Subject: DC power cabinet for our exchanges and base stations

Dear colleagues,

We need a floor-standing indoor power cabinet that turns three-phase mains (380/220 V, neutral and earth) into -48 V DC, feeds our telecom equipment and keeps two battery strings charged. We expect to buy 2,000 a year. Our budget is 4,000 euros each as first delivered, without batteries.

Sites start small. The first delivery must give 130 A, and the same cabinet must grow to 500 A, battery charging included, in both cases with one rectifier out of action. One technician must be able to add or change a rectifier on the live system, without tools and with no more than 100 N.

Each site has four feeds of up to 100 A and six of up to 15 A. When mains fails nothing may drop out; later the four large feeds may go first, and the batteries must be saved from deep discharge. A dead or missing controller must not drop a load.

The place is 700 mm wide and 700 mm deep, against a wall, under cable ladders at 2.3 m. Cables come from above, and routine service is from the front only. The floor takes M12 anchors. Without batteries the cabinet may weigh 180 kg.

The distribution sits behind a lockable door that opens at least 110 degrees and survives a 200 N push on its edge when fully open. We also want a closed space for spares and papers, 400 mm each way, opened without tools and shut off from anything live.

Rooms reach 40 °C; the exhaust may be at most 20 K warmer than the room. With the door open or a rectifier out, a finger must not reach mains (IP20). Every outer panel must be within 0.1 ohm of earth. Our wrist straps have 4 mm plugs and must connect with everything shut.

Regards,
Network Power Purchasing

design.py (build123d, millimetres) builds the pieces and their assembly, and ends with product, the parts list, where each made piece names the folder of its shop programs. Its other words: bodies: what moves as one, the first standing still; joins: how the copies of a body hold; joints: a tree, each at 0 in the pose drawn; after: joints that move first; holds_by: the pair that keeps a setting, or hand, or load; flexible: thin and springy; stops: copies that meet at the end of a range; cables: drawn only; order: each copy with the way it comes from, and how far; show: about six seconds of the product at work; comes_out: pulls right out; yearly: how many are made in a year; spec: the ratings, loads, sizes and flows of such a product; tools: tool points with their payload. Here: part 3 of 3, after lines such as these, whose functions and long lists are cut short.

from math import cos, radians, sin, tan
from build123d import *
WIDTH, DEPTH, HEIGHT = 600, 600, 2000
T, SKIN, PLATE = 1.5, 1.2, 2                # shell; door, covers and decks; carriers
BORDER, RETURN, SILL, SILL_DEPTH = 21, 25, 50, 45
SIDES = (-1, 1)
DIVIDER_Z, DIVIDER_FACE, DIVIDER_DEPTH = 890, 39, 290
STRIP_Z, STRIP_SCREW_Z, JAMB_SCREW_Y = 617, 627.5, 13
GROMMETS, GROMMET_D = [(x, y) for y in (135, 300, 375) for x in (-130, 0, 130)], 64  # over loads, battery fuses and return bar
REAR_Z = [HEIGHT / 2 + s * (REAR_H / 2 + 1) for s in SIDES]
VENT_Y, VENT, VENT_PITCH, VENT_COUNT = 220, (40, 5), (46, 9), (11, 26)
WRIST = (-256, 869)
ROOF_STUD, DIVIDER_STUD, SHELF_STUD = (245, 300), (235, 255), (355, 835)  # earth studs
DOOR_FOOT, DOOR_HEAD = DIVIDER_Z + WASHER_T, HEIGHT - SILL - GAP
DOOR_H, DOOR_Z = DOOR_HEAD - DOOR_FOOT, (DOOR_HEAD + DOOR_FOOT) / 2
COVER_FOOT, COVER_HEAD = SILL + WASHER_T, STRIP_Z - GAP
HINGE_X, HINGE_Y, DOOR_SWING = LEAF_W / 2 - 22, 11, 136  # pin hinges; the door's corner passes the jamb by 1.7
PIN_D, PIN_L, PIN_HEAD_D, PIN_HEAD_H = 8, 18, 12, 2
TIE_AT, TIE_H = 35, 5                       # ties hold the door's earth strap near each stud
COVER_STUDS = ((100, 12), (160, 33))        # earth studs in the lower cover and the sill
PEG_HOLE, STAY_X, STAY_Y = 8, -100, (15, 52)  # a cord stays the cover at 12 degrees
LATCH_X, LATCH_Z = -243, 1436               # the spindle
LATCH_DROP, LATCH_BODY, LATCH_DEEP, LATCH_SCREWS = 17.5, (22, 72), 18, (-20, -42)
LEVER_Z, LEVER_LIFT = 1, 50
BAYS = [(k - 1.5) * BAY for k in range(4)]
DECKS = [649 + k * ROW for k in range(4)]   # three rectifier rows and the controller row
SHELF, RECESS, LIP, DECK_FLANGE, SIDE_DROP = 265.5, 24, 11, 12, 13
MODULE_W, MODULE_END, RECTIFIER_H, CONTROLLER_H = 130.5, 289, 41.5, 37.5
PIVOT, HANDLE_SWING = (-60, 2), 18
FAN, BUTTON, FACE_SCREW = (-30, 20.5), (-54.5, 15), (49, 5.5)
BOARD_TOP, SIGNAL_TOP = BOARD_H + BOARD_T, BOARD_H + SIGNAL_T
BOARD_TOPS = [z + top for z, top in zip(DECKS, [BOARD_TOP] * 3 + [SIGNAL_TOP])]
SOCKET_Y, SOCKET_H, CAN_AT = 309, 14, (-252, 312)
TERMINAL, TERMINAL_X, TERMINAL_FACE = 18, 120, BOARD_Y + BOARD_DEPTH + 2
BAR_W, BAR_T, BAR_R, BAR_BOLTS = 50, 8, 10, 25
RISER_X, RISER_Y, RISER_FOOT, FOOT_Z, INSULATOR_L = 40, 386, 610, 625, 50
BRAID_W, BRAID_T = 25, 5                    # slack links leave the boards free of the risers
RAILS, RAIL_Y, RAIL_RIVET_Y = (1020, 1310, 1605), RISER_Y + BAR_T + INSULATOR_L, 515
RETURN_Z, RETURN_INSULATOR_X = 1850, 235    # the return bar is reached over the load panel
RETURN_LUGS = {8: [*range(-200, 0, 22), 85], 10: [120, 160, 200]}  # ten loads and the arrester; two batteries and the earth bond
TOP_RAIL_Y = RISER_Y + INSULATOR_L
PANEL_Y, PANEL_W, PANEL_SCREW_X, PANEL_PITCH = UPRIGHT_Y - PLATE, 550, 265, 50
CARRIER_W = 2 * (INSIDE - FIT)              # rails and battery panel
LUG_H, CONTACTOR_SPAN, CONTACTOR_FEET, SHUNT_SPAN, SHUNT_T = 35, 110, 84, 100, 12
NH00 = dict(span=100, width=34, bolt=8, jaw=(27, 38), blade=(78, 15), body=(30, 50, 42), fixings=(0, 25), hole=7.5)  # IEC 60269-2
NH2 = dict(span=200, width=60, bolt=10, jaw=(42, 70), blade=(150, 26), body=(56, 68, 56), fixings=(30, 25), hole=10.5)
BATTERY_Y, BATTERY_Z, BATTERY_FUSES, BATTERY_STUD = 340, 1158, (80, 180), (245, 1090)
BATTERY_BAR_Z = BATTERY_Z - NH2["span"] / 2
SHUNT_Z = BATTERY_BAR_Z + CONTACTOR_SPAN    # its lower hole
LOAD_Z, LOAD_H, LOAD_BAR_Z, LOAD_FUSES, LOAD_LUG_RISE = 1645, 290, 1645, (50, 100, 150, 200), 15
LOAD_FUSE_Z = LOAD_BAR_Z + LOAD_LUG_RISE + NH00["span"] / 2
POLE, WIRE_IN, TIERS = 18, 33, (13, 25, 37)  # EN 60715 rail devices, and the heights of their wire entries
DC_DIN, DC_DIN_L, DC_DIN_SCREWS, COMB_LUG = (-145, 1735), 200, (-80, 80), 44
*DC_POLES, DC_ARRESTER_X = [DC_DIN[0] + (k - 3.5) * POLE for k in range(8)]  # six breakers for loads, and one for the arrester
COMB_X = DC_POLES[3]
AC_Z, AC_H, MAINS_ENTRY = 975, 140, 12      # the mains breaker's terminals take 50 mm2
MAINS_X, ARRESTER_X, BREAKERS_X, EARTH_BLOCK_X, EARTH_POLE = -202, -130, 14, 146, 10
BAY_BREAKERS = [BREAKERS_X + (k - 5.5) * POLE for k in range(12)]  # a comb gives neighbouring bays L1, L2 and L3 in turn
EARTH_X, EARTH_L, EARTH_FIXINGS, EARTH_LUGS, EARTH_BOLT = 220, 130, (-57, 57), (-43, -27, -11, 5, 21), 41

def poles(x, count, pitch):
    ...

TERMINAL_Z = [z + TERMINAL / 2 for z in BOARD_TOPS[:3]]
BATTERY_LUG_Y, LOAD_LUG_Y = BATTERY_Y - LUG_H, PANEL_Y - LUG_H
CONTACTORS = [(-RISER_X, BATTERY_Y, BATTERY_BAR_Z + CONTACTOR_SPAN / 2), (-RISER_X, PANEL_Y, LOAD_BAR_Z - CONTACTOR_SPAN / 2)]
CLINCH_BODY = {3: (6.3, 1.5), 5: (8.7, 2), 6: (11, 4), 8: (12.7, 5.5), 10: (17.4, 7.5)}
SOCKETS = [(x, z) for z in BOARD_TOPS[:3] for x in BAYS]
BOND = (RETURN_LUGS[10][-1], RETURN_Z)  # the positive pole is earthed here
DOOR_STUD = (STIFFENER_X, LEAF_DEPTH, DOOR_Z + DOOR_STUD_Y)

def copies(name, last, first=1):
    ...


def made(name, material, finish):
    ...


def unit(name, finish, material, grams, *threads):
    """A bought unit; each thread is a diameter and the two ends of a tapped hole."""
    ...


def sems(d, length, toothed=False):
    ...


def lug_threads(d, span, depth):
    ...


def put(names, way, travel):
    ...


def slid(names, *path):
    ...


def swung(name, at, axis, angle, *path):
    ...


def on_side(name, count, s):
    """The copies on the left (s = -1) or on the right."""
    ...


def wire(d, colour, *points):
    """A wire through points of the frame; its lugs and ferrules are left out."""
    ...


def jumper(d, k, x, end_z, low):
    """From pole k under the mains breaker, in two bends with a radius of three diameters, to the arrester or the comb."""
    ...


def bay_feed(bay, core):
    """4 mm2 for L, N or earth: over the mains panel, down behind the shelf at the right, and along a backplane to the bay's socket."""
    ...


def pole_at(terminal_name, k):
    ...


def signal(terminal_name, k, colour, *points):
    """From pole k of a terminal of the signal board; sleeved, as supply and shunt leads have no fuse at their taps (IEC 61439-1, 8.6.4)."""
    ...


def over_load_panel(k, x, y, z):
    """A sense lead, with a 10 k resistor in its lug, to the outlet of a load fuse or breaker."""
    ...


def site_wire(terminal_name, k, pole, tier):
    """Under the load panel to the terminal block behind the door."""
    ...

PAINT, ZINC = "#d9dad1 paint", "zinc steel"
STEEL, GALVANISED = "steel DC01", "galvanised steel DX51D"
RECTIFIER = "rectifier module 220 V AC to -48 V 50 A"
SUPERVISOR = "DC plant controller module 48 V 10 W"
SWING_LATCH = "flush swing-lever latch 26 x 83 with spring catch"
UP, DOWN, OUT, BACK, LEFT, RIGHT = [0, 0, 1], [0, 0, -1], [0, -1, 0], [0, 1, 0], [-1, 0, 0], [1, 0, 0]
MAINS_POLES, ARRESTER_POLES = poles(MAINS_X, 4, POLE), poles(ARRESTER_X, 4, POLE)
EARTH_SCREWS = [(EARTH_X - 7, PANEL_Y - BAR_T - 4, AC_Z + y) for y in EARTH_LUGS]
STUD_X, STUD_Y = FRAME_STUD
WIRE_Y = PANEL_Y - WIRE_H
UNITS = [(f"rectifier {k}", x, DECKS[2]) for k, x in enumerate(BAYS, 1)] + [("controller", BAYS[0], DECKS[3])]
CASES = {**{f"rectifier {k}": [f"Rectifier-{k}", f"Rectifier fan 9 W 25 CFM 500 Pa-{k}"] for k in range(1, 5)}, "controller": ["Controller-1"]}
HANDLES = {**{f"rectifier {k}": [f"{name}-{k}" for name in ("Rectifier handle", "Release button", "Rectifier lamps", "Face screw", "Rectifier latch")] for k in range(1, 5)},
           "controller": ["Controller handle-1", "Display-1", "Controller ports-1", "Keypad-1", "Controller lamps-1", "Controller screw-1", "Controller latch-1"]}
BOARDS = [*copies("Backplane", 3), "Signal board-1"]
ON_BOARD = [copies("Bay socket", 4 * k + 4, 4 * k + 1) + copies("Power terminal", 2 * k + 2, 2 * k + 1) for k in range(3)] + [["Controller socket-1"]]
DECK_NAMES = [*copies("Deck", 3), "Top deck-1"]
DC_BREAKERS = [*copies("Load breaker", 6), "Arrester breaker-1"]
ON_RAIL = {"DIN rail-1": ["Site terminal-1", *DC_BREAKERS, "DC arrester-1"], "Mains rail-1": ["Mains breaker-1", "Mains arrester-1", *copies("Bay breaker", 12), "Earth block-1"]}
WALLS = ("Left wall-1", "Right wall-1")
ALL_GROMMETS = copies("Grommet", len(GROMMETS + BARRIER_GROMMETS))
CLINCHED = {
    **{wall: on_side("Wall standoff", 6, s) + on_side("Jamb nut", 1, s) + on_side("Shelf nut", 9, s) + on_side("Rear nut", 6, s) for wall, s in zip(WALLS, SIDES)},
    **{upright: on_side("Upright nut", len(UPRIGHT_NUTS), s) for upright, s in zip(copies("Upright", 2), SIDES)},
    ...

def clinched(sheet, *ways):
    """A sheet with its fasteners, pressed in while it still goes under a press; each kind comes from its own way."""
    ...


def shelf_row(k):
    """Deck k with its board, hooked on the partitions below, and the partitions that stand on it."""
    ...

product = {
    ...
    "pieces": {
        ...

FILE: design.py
        **made("Hinge pin", "free-cutting steel 11SMnPb30", ZINC),
        **made("Backplane", "FR4", "green plastic"),
        **made("Signal board", "FR4", "green plastic"),

        **{name: {"bought": size} for size, names in {
            "ISO7045 M3x6": ("Lip screw", "Catch screw", "Shelf screw"), "ISO7045 M3x8": ("Board screw",), "ISO7045 M4x8": ("Latch screw",),
            "ISO7045 M5x6": ("Rail screw",), "ISO7045 M5x12": ("Earth bar screw",), "ISO7045 M5x8": ("Contactor screw", "Panel screw"),
            "ISO4032 M6": ("Earth nut", "Comb nut"), "ISO4032 M8": ("Joint nut", "Battery base nut", "Bond nut"), "ISO4035 M8": ("Socket nut",),
            "ISO7089 M6": ("Earth washer", "Peg washer"), "ISO7089 M8": ("Joint washer", "Bond washer"), "DIN6799 6": ("Hinge clip",),
            "CLINCH M3": ("Lip nut", "Blank nut", "Catch nut", "Shelf nut"), "CLINCH M6": ("Load base nut",),
            "CLINCH M5": ("Jamb nut", "Rear nut", "Roof nut", "Upright nut", "Panel nut", "Barrier nut"),
            "STUD M6x12": ("Earth stud",), "STUD M8x20": ("Bond stud",), "STANDOFF M5x32.5": ("Wall standoff",), "STANDOFF M3x8": ("Board standoff",),
            # the rivets are blind ones, set from outside; drawn solid
            "RIVET 5x4": ("Rail rivet",), "RIVET 3x2.7": ("Deck rivet",)}.items() for name in names},
        **{name: sems(*size) for size, names in {
            (3, 6, True): ("Blank screw",), (5, 10, True): ("Rear screw", "Roof screw", "Guard screw", "End screw"),
            (5, 10): ("Cam screw", "Strip screw", "Shelf bolt"), (6, 12): ("Earth screw",), (6, 16): ("Load base bolt", "Comb bolt"),
            (8, 16): ("Insulator bolt", "Earth bolt", "Load cable bolt"), (8, 30): ("Joint bolt",),
            (8, 20): ("Bar bolt", "Terminal bolt", "Return bolt", "Load bar bolt", "Battery base bolt"),
            (10, 20): ("Battery cable bolt",), (10, 25): ("Lug bolt", "Large return bolt"), (10, 30): ("Shunt bolt",)}.items() for name in names},
        **{name: unit(f"self-clinching nut M{d}", ZINC, "steel", grams, (d, [0, 0, CLINCH_BODY[d][1]], [0, 0, -0.9]))
           for name, d, grams in (("Riser nut", 8, 4), ("Return nut", 8, 4), ("Large return nut", 10, 10))},
        "Cover peg": unit("self-clinching pilot pin 6 x 12, cone tip", ZINC, "steel", 2),
        "Hinge washer": unit("nylon retaining washer 8 x 16 x 1.6", "white plastic", "PA6", 0.3),  # it keeps the lower pin up while the door is off
        "Door buffer": unit("adhesive EPDM foam pad 30 x 15 x 6", "black rubber", "foam", 0.4),
        "Strip seal": unit("adhesive EPDM foam strip 10 x 4", "black rubber", "foam", 2),
        "Rear seal": unit("adhesive EPDM foam strip 10 x 3", "black rubber", "foam", 2),
        "Upright rivet": {"bought": "RIVET 4x3.5", "finish": PAINT},
        "Grommet": unit("membrane cable grommet 64", "black rubber", "rubber EPDM", 20),
        "Cable tie mount": unit("adhesive cable tie mount 19 x 19 with tie", "white plastic", "PA6 V0", 1),
        "Wrist strap socket": {**unit("ESD wrist strap socket 4 mm, M8", "black plastic", "PA6", 12),
                               "threads": [{"male": True, "d": 8, "pitch": 1.25, "from": [0, 0, 0], "to": [0, 0, -16]}]},
        "Latch housing": unit(SWING_LATCH, "chrome", "zinc", 110, *[(4, [0, y, -LATCH_DEEP], [0, y, 10 - LATCH_DEEP]) for y in LATCH_SCREWS]),
        "Latch spindle": unit(SWING_LATCH, "chrome", "zinc", 25, (5, [0, 0, -RETURN - 2.8], [0, 0, 9 - RETURN])),
        "Latch lever": unit(SWING_LATCH, "chrome", "zinc", 10),
        "Latch clamp": unit("rear clamp for flush latch", ZINC, STEEL, 25),
        "Latch cam": unit("latch cam 46 mm, 8 mm square", ZINC, STEEL, 24),
        "Cover catch": unit("push-to-open magnet catch", "black plastic", "ferrite magnet", 25),
        "Bay socket": unit("press-fit card-edge power socket 68, 60 A, shrouded, with three crimped mains contacts 25 A, float 1", "black plastic", "PBT-GF30 V0", 35),
        "Controller socket": unit("card-edge signal socket 76, 26 ways, shrouded, float 1", "black plastic", "PBT-GF30 V0", 25),
        "Power terminal": unit("press-fit right-angle board terminal M8 250 A", "tin", "brass C360", 40, (8, [0, 0, TERMINAL / 2], [0, -TERMINAL, TERMINAL / 2])),
        "Flexible link": unit("flexible copper braid 25 x 5 with pressed ends, 250 A", "tin", "copper", 110),
        "Rectifier": unit(RECTIFIER, "#a9aaa4 paint", GALVANISED, 1900),
        "Rectifier handle": unit(RECTIFIER, "#deddd6 plastic", "PC-ABS V0", 25),
        "Rectifier fan 9 W 25 CFM 500 Pa": unit(RECTIFIER, "black plastic", "PBT-GF30 V0", 45),
        "Release button": unit(RECTIFIER, "black plastic", "PC-ABS V0", 1),
        "Rectifier lamps": unit(RECTIFIER, "#8fb890 plastic", "PC V0", 1),

        "Face screw": unit(RECTIFIER, "blackened steel", STEEL, 0.3),
        "Rectifier latch": {**unit(RECTIFIER, "stainless steel", "stainless spring steel 301", 1.5), "flexible": True},
        "Controller screw": unit(SUPERVISOR, "blackened steel", STEEL, 0.3),
        "Controller latch": {**unit(SUPERVISOR, "stainless steel", "stainless spring steel 301", 1.5), "flexible": True},
        "Controller": unit(SUPERVISOR, "#a9aaa4 paint", GALVANISED, 900),
        "Controller handle": unit(SUPERVISOR, "#deddd6 plastic", "PC-ABS V0", 25),
        "Display": unit(SUPERVISOR, "#2c2e30 plastic", "glass", 6),
        "Controller ports": unit(SUPERVISOR, "#38383a plastic", "PBT-GF30 V0", 8),
        "Keypad": unit(SUPERVISOR, "#606264 plastic", "PC-ABS V0", 2),
        "Controller lamps": unit(SUPERVISOR, "#8fb890 plastic", "PC V0", 1),
        "Insulator": unit("standoff insulator 50 mm M8", "#a02820 plastic", "bakelite", 95,
                          (8, [0, 0, 0], [0, 0, 15]), (8, [0, 0, INSULATOR_L], [0, 0, INSULATOR_L - 15])),
        "Contactor": unit("DC contactor 600 A, magnetically latched, coil 48 V 1 A pulse", "black plastic", "PBT-GF30 V0", 1400, *lug_threads(10, CONTACTOR_SPAN, 12)),
        "Shunt": unit("current shunt 600 A 25 mV", "brass", "copper", 400, (10, [0, SHUNT_SPAN, SHUNT_T], [0, SHUNT_SPAN, 0])),
        "Battery fuse base": unit("fuse base NH2 400 A with spring clip jaws", "#8a8d90 plastic", "PBT-GF30 V0", 750, *lug_threads(10, NH2["span"], 20)),
        "Battery fuse": unit("fuse link NH2 400 A 250 V DC", "white plastic", "ceramic", 600),
        "Load fuse base": unit("fuse base NH00 160 A with spring clip jaws", "#8a8d90 plastic", "PBT-GF30 V0", 180, *lug_threads(8, NH00["span"], 20)),
        "Load fuse": unit("fuse link NH00 125 A 250 V DC", "white plastic", "ceramic", 170),
        "DIN rail": unit("top-hat rail EN 60715 35 x 7.5 x 200", ZINC, GALVANISED, 70),
        "Mains rail": unit("top-hat rail EN 60715 35 x 7.5 x 410", ZINC, GALVANISED, 145),
        "Load breaker": unit("circuit breaker 1 pole 20 A 80 V DC, rail clip", "white plastic", "PA6 V0", 110),
        "Arrester breaker": unit("circuit breaker 1 pole 63 A 80 V DC, rail clip", "white plastic", "PA6 V0", 110),
        "DC arrester": unit("surge arrester 75 V DC 15 kA, rail clip", "#d87a20 plastic", "PA6 V0", 100),
        "Mains breaker": unit("circuit breaker 4 poles 100 A 400 V, rail clip", "white plastic", "PA6 V0", 500),
        "Mains arrester": unit("surge arrester 4 poles 385 V 40 kA with alarm contact, rail clip", "#d87a20 plastic", "PA6 V0", 420),
        "Bay breaker": unit("circuit breaker 1 pole and neutral 25 A 230 V, rail clip", "white plastic", "PA6 V0", 120),
        "Phase comb": unit("insulated comb busbar 3 phases and neutral, 12 modules, 100 A", "#8a8d90 plastic", "PA6 V0", 190),
        "Earth block": unit("earth distribution block 12 x 4 mm2 and 16 mm2, rail clip", "green plastic", "PA6 V0", 140),
        "Site terminal": unit("two-tier terminal block 3 x 2 poles 2.5 mm2, rail clip", "#8a8d90 plastic", "PA6 V0", 60),
    },
    "bodies": {
        "frame": ["Base-1"],
        "door": ["Door-1", *copies("Door stiffener", 2), *copies("Hinge bar", 2), "Earth stud-1", "Earth washer-1", "Earth nut-1", "Cable tie mount-1",
                 "Latch housing-1", "Latch clamp-1", *copies("Latch screw", 2)],
        "spindle": ["Latch spindle-1", "Latch cam-1", "Cam screw-1"],
        "lever": ["Latch lever-1"],
        **CASES,
        **{f"{name} handle": parts for name, parts in HANDLES.items()},
    },
    "joins": [
        *[[wall, part, "weld"] for wall in WALLS for part in ("Base-1", "Roof-1", "Divider-1", "Barrier-1")],  # spot welds in the laps, ground TIG seams at the front
        ["Stop bracket-1", "Divider-1", "weld"], ["Stop bracket-2", "Roof-1", "weld"], ["Riser bracket-1", "Barrier-1", "weld"],  # spot welds
        *[[hat, "Door-1", "weld"] for hat in copies("Door stiffener", 2)],  # spot welds
        *[[bar, "Door-1", "weld"] for bar in copies("Hinge bar", 2)],  # stitch welds
        ["Hinge plate-1", "Divider-1", "weld"], ["Hinge plate-2", "Roof-1", "weld"],  # stitch welds
        # self-clinching: the sheet flows into an undercut behind a head, and nothing holds by interference
        *[[part, sheet, "press"] for sheet, parts in CLINCHED.items() for part in parts],
        ["Cable tie mount-1", "Door stiffener-2", "glue"], ["Cable tie mount-2", "Divider-1", "glue"],
        *[[f"Door buffer-{k}", f"Stop bracket-{k}", "glue"] for k in (1, 2)],
        ["Strip seal-1", "Barrier-1", "glue"], ["Rear seal-1", "Barrier-1", "glue"],  # sealant fills the corner notches of barrier and strip
        *[[name, "Roof cover-1" if k < len(GROMMETS) else "Barrier-1", "snap"] for k, name in enumerate(ALL_GROMMETS)],
        ["Lower cover-1", "Cover catch-1", "magnet"],  # pushed, it tilts out to its stay and lifts off its pegs; here it belongs to the frame
        *[[part, board, "press"] for board, parts in zip(BOARDS[:3], ON_BOARD) for part in parts],
        ["Controller socket-1", "Signal board-1", "solder"],
        # each device has a spring clip and snaps on from the front; the order slides it along the rail
        *[[device, din, "clamp"] for din, devices in ON_RAIL.items() for device in devices],
        *[["Comb bar-1", device, "clamp"] for device in DC_BREAKERS], *[["Phase comb-1", device, "clamp"] for device in copies("Bay breaker", 12)],
        *[[f"{name}-{k}", f"{name} base-{k}", "clamp"] for name, count in (("Battery fuse", 2), ("Load fuse", 4)) for k in range(1, count + 1)],
    ],
    "joints": [
        {"name": "door", "type": "hinge", "on": "frame", "moves": "door", "at": [HINGE_X, HINGE_Y, DOOR_Z], "axis": UP, "range": [0, DOOR_SWING],
         "after": {"lever": LEVER_LIFT, "latch": 90}},
        # the bought latch has its own stops; its lever is sprung, and a keyed button holds it flush, which bars the turn
        {"name": "latch", "type": "hinge", "on": "door", "moves": "spindle", "at": [LATCH_X, 0, LATCH_Z], "axis": BACK, "range": [0, 90],
         "after": {"lever": LEVER_LIFT}, "holds_by": ["Latch spindle-1", "Latch housing-1"]},
        {"name": "lever", "type": "hinge", "on": "spindle", "moves": "lever", "at": [LATCH_X, -LEVER_Z, LATCH_Z], "axis": [-1, 0, 0], "range": [0, LEVER_LIFT],
         "holds_by": "hand"},
        *[{"name": name, "type": "slide", "on": "frame", "moves": name, "at": [x, MODULE_END / 2, z + 20], "axis": OUT, "range": [0, 320],
           "comes_out": True, "after": {f"{name} latch": HANDLE_SWING}} for name, x, z in UNITS],
        # a catch inside the bought module holds its handle shut; the spring is drawn fast to the handle
        *[{"name": f"{name} latch", "type": "hinge", "on": name, "moves": f"{name} handle", "at": [x + PIVOT[0], PIVOT[1], z + 20], "axis": DOWN,
           "range": [0, HANDLE_SWING], "holds_by": [HANDLES[name][0], CASES[name][0]]} for name, x, z in UNITS],
    ],
    "stops": [
        {"joint": "door", "at": DOOR_SWING, "between": ["Door-1", "Right wall-1"]},
        *[{"joint": name, "at": 0, "between": [CASES[name][0], DECK_NAMES[DECKS.index(z)]]} for name, x, z in UNITS],
    ],
    "cables": [  # the site's mains, load, battery, alarm and battery probe cables are no part of the product
        # mains wire is H07V2-K, for 90 C: 16 mm2 to the arrester, 25 mm2 to the comb
        *[jumper(7, k, x, AC_Z - WIRE_IN, 908) for k, x in enumerate(ARRESTER_POLES)],
        *[jumper(9, k, x, AC_Z - 44, 895.5) for k, x in enumerate(BAY_BREAKERS[:4])],
        *[bay_feed(bay, core) for bay in range(len(SOCKETS)) for core in range(3)],
        # 16 mm2 from the earth bar to the frame, the shelf, the earth block and the arrester; 25 mm2 to the positive pole
        wire(7, "green", EARTH_SCREWS[0], (198, 190, 925), (194, 180, 902), (197, 150, 896), (STUD_X, STUD_Y + 6, DIVIDER_Z + TIE_H)),
        wire(7, "green", EARTH_SCREWS[1], (186, 190, 935), (182, 186, 908), (182, 204, 896), (190, 280, 897), (225, 325, 875), (SHELF - TIE_H, SHELF_STUD[0] - 6, SHELF_STUD[1])),
        wire(7, "green", EARTH_SCREWS[2], (186, 176, 955), (174, 172, 922), (EARTH_BLOCK_X + 15, WIRE_Y, 920), (EARTH_BLOCK_X + 15, WIRE_Y, AC_Z - WIRE_IN)),
        wire(7, "green", (ARRESTER_POLES[3], WIRE_Y, AC_Z + WIRE_IN), (ARRESTER_POLES[3], WIRE_Y, 1026), (-70, 162, 1036), (160, 162, 1032), (184, 186, 992), EARTH_SCREWS[3]),
        wire(9, "green", EARTH_SCREWS[4], (196, 184, 1008), (200, 180, 1045), (238, 225, 1075), (243, 255, 1150), (235, 300, 1700), (BOND[0], 365, 1815),
             (BOND[0], RISER_Y - BAR_T - 5, BOND[1] - 10)),
        # 95 mm2 straps carry a battery's fault current: from the positive pole to the welded shell, and from that to the battery panel
        wire(15, "green", (BOND[0], RISER_Y - BAR_T - 8, BOND[1] + 10), (BOND[0], 365, 1900), (ROOF_STUD[0] - 5, 360, 1965), (ROOF_STUD[0], ROOF_STUD[1] + 8, HEIGHT - 10)),
        wire(15, "green", (BATTERY_STUD[0], BATTERY_Y - 9, BATTERY_STUD[1] - 8), (255, 325, 1020), (262, 305, 930), (DIVIDER_STUD[0], DIVIDER_STUD[1] + 8, DIVIDER_Z + 9)),
        # earth wires of the wrist strap socket, the door and the lower cover
        wire(2.5, "green", (WRIST[0], 15, WRIST[1]), (WRIST[0], 60, WRIST[1]), (180, 250, 865), (210, 300, 872), (210, 295, 896), (210, 250, 896),
             (215, 130, 895), (STUD_X + 6, STUD_Y, DIVIDER_Z + TIE_H)),
        {"d": 4, "finish": "green plastic", "through": [
            *[["frame", (STUD_X, STUD_Y - dy, DIVIDER_Z + TIE_H), OUT] for dy in (6, TIE_AT)], ["frame", (225, 50, 1080), UP],
            *[["door", (DOOR_STUD[0], DOOR_STUD[1] + TIE_H, DOOR_STUD[2] + dz), DOWN] for dz in (TIE_AT, 6)]]},
        wire(4, "green", (COVER_STUDS[0][0], COVER_STUDS[0][1] + 6, COVER_FOOT + 6), (90, 50, 90), (100, 70, 350), (130, 70, 400), (160, 70, 350), (170, 65, 90),
             (COVER_STUDS[1][0], COVER_STUDS[1][1] + 6, SILL + TIE_H)),
        # the lower cover's stay: a steel cord with a snap hook
        {**wire(1.5, "grey", (STAY_X, STAY_Y[0], COVER_HEAD), (STAY_X, STAY_Y[0], 575), (STAY_X, sum(STAY_Y) / 2, 545), (STAY_X, STAY_Y[1], 575), (STAY_X, STAY_Y[1], STRIP_Z + T)),
         "finish": "stainless steel"},
        # 50 mm2, sleeved, from ahead of the load contactor to the comb; 16 mm2 from the arrester's breaker through the arrester to the return bar
        wire(13, "blue", (-RISER_X - 12, LOAD_LUG_Y - BAR_T - 7, LOAD_BAR_Z - CONTACTOR_SPAN), (-110, 158, 1540), (COMB_X, 170, 1590), (COMB_X, WIRE_Y - 5, DC_DIN[1] - WIRE_IN - COMB_LUG - 7)),
        wire(7, "blue", *[(x, WIRE_Y - out, DC_DIN[1] + WIRE_IN + up) for x, out, up in (
            (DC_POLES[-1], 0, 0), (DC_POLES[-1], 0, 20), (DC_ARRESTER_X - POLE / 2, 10, 45), (DC_ARRESTER_X, 0, 20), (DC_ARRESTER_X, 0, 0))]),
        wire(7, "red", (DC_ARRESTER_X, WIRE_Y, DC_DIN[1] - WIRE_IN), (DC_ARRESTER_X, WIRE_Y, 1686), (-66, WIRE_Y + 6, 1677), (-40, WIRE_Y + 6, 1710), (-10, 190, 1790), (20, 235, 1810),
             (RETURN_LUGS[8][-1], 360, 1815), (RETURN_LUGS[8][-1], RISER_Y - BAR_T - 4, RETURN_Z - 9)),
        # signal loom: the supply comes from the risers and from the battery's side of its contactor
        *[signal("supply", k, colour, (-170, 425 + 5 * k, 818), (x - 20, 415 + 5 * k, 810), (x, RISER_Y + BAR_T + BRAID_T + 2, TERMINAL_Z[2] + 9))
          for k, colour, x in ((0, "red", RISER_X), (1, "blue", -RISER_X))],
        signal("supply", 2, "blue", (-110, 280, 1030), (-RISER_X - 11, BATTERY_LUG_Y - BAR_T - 2, BATTERY_BAR_Z)),
        *[signal("battery coil", k, "grey", (-125, 280, 1090 + 8 * s), (-RISER_X - 38, BATTERY_Y - 60, CONTACTORS[0][2] + 8 * s)) for k, s in enumerate(SIDES)],
        *[signal("load coil", k, "grey", (-180 + 3 * s, 260, 1400), (-180 + 3 * s, 150, 1480), (-125, 140, 1580 + 8 * s), (-RISER_X - 38, PANEL_Y - 60, CONTACTORS[1][2] + 8 * s))
          for k, s in enumerate(SIDES)],
        *[signal("shunt", k, "grey", (15 + 3 * s, 275, 1030), (25 + 3 * s, 275, 1150), (-RISER_X + 20, BATTERY_LUG_Y - 6, SHUNT_Z + SHUNT_SPAN / 2 + 35 * s))
          for k, s in enumerate(SIDES)],
        *[signal("arrester", k, "grey", (x, 245, 1030), (x, 213, 1062), (x, WIRE_Y - 12, 1045), (x, WIRE_Y - 12, AC_Z + 42.5)) for k, x in enumerate(poles(ARRESTER_X, 2, POLE / 2))],
        *[over_load_panel(k, x, WIRE_Y, DC_DIN[1] + WIRE_IN) for k, x in enumerate(DC_POLES[:-1])],
        *[over_load_panel(k, x, LOAD_LUG_Y - 2, LOAD_FUSE_Z + NH00["span"] / 2 + 9) for k, x in enumerate(LOAD_FUSES, 6)],
        *[site_wire("alarm", k, k, TIERS[0]) for k in range(3)], *[site_wire("probe", k, k + 1, TIERS[1]) for k in range(2)],
        *[signal("outlets", 10 + k, "white", (130 + 5 * s, 280, 1020), (130 + 5 * s, 285, 1230), (x - 11 * s, BATTERY_LUG_Y - 2, BATTERY_Z + NH2["span"] / 2))
          for k, (s, x) in enumerate(zip(SIDES, BATTERY_FUSES))],
        *[wire(4, "grey", pole_at("can", 0), (CAN_AT[0], 392, BOARD_TOPS[3]), (CAN_AT[0], 400, DECKS[3] - 10), (CAN_AT[0], 392, z + 34),
               (CAN_AT[0], 335, z + 28), (*CAN_AT, z + BOARD_TOP + 4)) for z in DECKS[:3]],
    ],
    "order": [
        # shell: fasteners are pressed in first; then it is welded, the uprights are riveted, and it is coated
        {"group": "roof", "steps": [{"put": ["Roof-1"]}, put(copies("Roof nut", 6), DOWN, 13), put("Bond stud-1", UP, 25),
                                    put("Stop bracket-2", DOWN, 40), put("Hinge plate-2", BACK, 60)]},
        {"group": "divider", "steps": [{"put": ["Divider-1"]}, put(CLINCHED["Divider-1"], DOWN, 25), put("Stop bracket-1", UP, 40), put("Hinge plate-1", DOWN, 50)]},
        {"group": "barrier", "steps": [{"put": ["Barrier-1"]}, put(copies("Barrier nut", 2), BACK, 13), put("Riser bracket-1", UP, 50)]},

        clinched("Base-1", DOWN), clinched(WALLS[0], *[LEFT] * 3, OUT), clinched(WALLS[1], *[RIGHT] * 3, OUT),
        *[clinched(sheet, BACK) for sheet in ("Upright-1", "Upright-2", "Battery panel-1", "Return bar-1")],
        *[clinched(bar, OUT) for bar in ("Negative riser-1", "Positive riser-1")], clinched("Right shelf side-1", RIGHT),
        {"put": ["@clinched Base-1"]}, put("@clinched Left wall-1", LEFT, 100), *[put(group, RIGHT, 650) for group in ("@barrier", "@divider", "@clinched Upright-1")],
        put("@clinched Right wall-1", RIGHT, 100), put("@clinched Upright-2", UP, 1150), put("@roof", UP, 120),
        *[put(on_side("Upright rivet", 6, s), [s, 0, 0], 20) for s in SIDES],
        # battery panel and rails come in aslant from the rear, are turned square, and are riveted on masked lands of the walls
        swung("@clinched Battery panel-1", [-CARRIER_W / 2, BATTERY_Y + 26, BATTERY_Z], UP, 28, [30, 0, 0], [0, 400, 0]),
        swung("Top rail-1", [0, TOP_RAIL_Y + 16, RETURN_Z], UP, 28, [0, 400, 0]),
        *[swung(f"Cross rail-{k}", [0, RAIL_Y, z], BACK, 30, [0, 200, 0]) for k, z in enumerate(RAILS, 1)],
        *[put(on_side("Rail rivet", 9, s), [s, 0, 0], 20) for s in SIDES],
        # small fittings
        *[put(f"{name}-{k}", way, 30) for name in ("Bond washer", "Bond nut") for k, way in ((1, DOWN), (2, UP), (3, OUT))],
        put(["Earth washer-2", "Earth washer-4", *copies("Peg washer", 2), *ALL_GROMMETS[len(GROMMETS):]], UP, 20), put(["Earth nut-2", "Earth nut-4", "Cable tie mount-2"], UP, 20),
        put(copies("Door buffer", 2), OUT, 50), put("Wrist strap socket-1", OUT, 30), slid("Socket nut-1", [0, 30, 0], [0, 0, -60], [0, -100, 0]),
        slid("Hinge pin-1", [0, 0, -60], [0, -60, 0]), put("Hinge washer-1", UP, 30),
        # shelf
        {"group": "shelf", "steps": [*[step for k in range(4) for step in shelf_row(k)], put("Left shelf side-1", LEFT, 30),
                                     put("@clinched Right shelf side-1", RIGHT, 30), *[put(on_side("Deck rivet", 12, s), [s, 0, 0], 20) for s in SIDES],
                                     put("Earth washer-5", LEFT, 20), put("Earth nut-5", LEFT, 20)]},
        slid("@shelf", [0, 0, -15], [0, -420, 0]), put(copies("Blank screw", 3), OUT, 20),
        *[slid(on_side(name, count, s), [-12 * s, 0, 0], [0, y, 0]) for s in SIDES for name, count, y in (("Shelf screw", 9, -60), ("Shelf bolt", 3, 300))],
        {"group": "strip", "steps": [{"put": ["Lower strip-1"]}, put(copies("Lip nut", 3), BACK, 13), put(copies("Catch nut", 2), UP, 13),
                                     put("Cover catch-1", DOWN, 30), put(copies("Catch screw", 2), DOWN, 30)]},
        slid("@strip", [0, 0, -40], [0, -100, 0]), put(copies("Lip screw", 3), OUT, 20),
        *[slid(on_side("Strip screw", 1, s), [-15 * s, 0, 0], [0, 20, 0], [0, 0, -60], [0, -100, 0]) for s in SIDES],
        # the end plates go in under the barrier, forward round the jambs' returns, and up
        *[slid(name, [0, 0, -45], [0, 30, 0], [-30 * s, 0, 0], [0, -150, 0]) for name, s in zip(("Left end plate-1", "Right end plate-1"), SIDES)],
        put(copies("End screw", 2), OUT, 40), put("Strip seal-1", DOWN, 30), put("Rear seal-1", BACK, 40),
        # busbars
        slid(copies("Insulator", 10), [0, 0, 70], [0, 250, 0]), put(copies("Insulator bolt", 10), BACK, 200),
        *[put(f"@clinched {bar}", UP, 1450) for bar in ("Negative riser-1", "Positive riser-1")], put("@clinched Return bar-1", OUT, 420),
        slid(copies("Bar bolt", 2), [0, -25, 0], [170, 0, 0], [0, 280, 0]), put([*copies("Bar bolt", 10, 3), *copies("Joint bolt", 6, 5)], OUT, 420),
        put(copies("Flexible link", 6), BACK, 250), put(copies("Terminal bolt", 12), BACK, 250),
        *[slid(copies(name, 6, 5), [0, 22, 0], [0, 0, -100], [0, 250, 0]) for name in ("Joint washer", "Joint nut")],
        # load, battery and mains distribution
        {"group": "loads", "steps": [
            {"put": ["Load panel-1"]}, put(CLINCHED["Load panel-1"], BACK, 13), put(["Contactor-2", *copies("Load fuse base", 4), "DIN rail-1"], OUT, 100),
            put([*copies("Contactor screw", 4, 3), *copies("Load base bolt", 8), *copies("Rail screw", 2)], OUT, 100),
            *[put(device, LEFT, 400) for device in ON_RAIL["DIN rail-1"][::-1]], slid("Comb bar-1", [0, 0, -15], [0, -100, 0]),
            slid("Comb nut-1", [0, 8, 0], [0, 0, -25], [0, -100, 0]), put("Comb bolt-1", OUT, 100),
            put("Load bar-1", OUT, 100), put(["Lug bolt-5", *copies("Load bar bolt", 4), *copies("Load cable bolt", 4)], OUT, 100)]},
        put("@loads", OUT, 250), put(copies("Panel screw", 4), OUT, 250),
        slid("Load link-1", [0, 0, -110], [0, -420, 0]), put("Lug bolt-6", OUT, 200),
        put(["Contactor-1", *copies("Battery fuse base", 2)], OUT, 380), put([*copies("Contactor screw", 2), *copies("Battery base bolt", 4)], OUT, 380),
        slid(copies("Battery base nut", 4), [0, 15, 0], [20, 0, 0], [0, 300, 0]),
        put(["Shunt-1", "Battery bar-1"], OUT, 350), put("Battery link-1", OUT, 420),
        put(["Shunt bolt-1", *copies("Lug bolt", 4), *copies("Battery cable bolt", 2)], OUT, 350),

        slid(copies("Joint bolt", 4), [0, -35, 0], [-80, 0, 0], [0, 320, 0]), put(copies("Joint washer", 4), BACK, 250), put(copies("Joint nut", 4), BACK, 250),
        {"group": "mains", "steps": [
            {"put": ["Mains panel-1"]}, put(CLINCHED["Mains panel-1"], BACK, 13), put(["Mains rail-1", "Earth bar-1"], OUT, 30),
            put([*copies("Rail screw", 5, 3), *copies("Earth bar screw", 2), *copies("Earth screw", len(EARTH_LUGS)), "Earth bolt-1"], OUT, 30),
            *[put(device, LEFT, 450) for device in ON_RAIL["Mains rail-1"][::-1]], slid("Phase comb-1", [0, 0, -12], [0, -100, 0])]},
        slid("@mains", [0, 0, 30], [0, -250, 0]), put(copies("Panel screw", 8, 5), OUT, 250),
        # each guard comes off by itself; fuses and return bolts go in with the guards on
        put("Busbar guard-1", OUT, 250), put("Battery guard-1", OUT, 250), slid("Mains guard-1", [0, -104, 0], [0, 0, 30], [0, -140, 0]),
        put(copies("Guard screw", 10), OUT, 250), put([*copies("Battery fuse", 2), *copies("Load fuse", 4)], OUT, 350),
        put([*copies("Return bolt", 11), *copies("Large return bolt", 3)], OUT, 420),
        # door, covers and modules
        {"group": "door", "steps": [
            {"put": ["Door stiffener-2"]}, put("Earth stud-1", OUT, 40), put("Door-1", OUT, 40), put("Door stiffener-1", BACK, 40),
            put(copies("Hinge bar", 2), BACK, 40), put("Earth washer-1", BACK, 20), put(["Earth nut-1", "Cable tie mount-1"], BACK, 20),
            put(["Latch housing-1", "Latch spindle-1", "Latch lever-1"], OUT, 50), put("Latch clamp-1", BACK, 40), put(copies("Latch screw", 2), BACK, 30)]},
        # the door is set on its lower pin, leaning out; the upper pin, clips and cam follow with it open; here it is shut and they come through the roof
        swung("@door", [0, 3, DOOR_FOOT], RIGHT, 1.5, [0, -0.4, 15], [0, -80, 0]),
        slid("Hinge pin-2", [0, 0, PIN_L + 2], [-80, 84, 0], [0, 0, 100]),
        *[slid(clip, [0, 25, 0], [0, 0, up], [-80, 59, 0], [0, 0, 1150]) for clip, up in zip(copies("Hinge clip", 2), (20, -20))],
        *[slid(name, [0, 15, 0], [120, 50, 0], [0, 0, 650]) for name in ("Latch cam-1", "Cam screw-1")],
        put("Roof cover-1", UP, 30), put(copies("Grommet", len(GROMMETS)), UP, 20), put(copies("Roof screw", 6), UP, 20),
        put(copies("Rear panel", 2), BACK, 40), put(copies("Rear screw", 12), BACK, 30),
        {"group": "cover", "steps": [{"put": ["Lower cover-1"]}, put("Earth stud-3", DOWN, 13), put("Earth washer-3", UP, 20), put("Earth nut-3", UP, 20)]},
        swung("@cover", [0, 0, COVER_FOOT], RIGHT, 6, [0, 0, 14], [0, -80, 0]),
        *[put(CASES[name] + HANDLES[name], OUT, 340) for name in CASES],
    ],
    "show": [
        {"light": True, "seconds": 0.5},
        {"move": {"lever": LEVER_LIFT, "rectifier 2 latch": HANDLE_SWING}, "seconds": 0.5},
        {"move": {"latch": 90, "rectifier 2": 220}, "seconds": 1},
        {"move": {"door": 115}, "seconds": 1.8},
        {"move": {"rectifier 2": 0}, "seconds": 1.2},
        {"move": {"rectifier 2 latch": 0}, "seconds": 0.5},
    ],
    "spec": {
        # watts and air hold for the four modules fitted, amps for a full shelf; IP20 too, as an empty bay is only finger-safe
        "size": [WIDTH, DEPTH, HEIGHT], "volts": 400, "watts": 11200, "ip": 20,
        "loads": [{"joint": "door", "newtons": 250}],
        "mates": [["Controller ports-1", "RJ45 jack"]],
        "swap": {"pull": OUT, "grip": "Rectifier handle-2", "release": "rectifier 2 latch", "tools": False},
        "air": {"in": OUT, "watts": 440, "rise": 15},
        "flows": [{"of": "air", "in": [BAYS[1] + FAN[0] + 11, 1, DECKS[2] + FAN[1] + 11], "out": [0, DEPTH - SKIN, REAR_Z[0] + VENT_Y + VENT_PITCH[1] / 2]}],
        # mains runs in insulated wire from the breakers to the sockets' shrouded contacts; what is bare is the DC bus
        "live": {bare: 53.5 for bare in (*copies("Backplane", 3), "Negative riser-1", "Battery link-1", "Battery bar-1", "Load link-1", "Load bar-1", "Comb bar-1")},
        "amps": {"Positive riser-1": 600, "Negative riser-1": 600, "Return bar-1": 600, "Battery link-1": 600, "Battery bar-1": 600,
                 "Load link-1": 600, "Load bar-1": 500, "Comb bar-1": 120, "Flexible link-1": 200},
    },
}
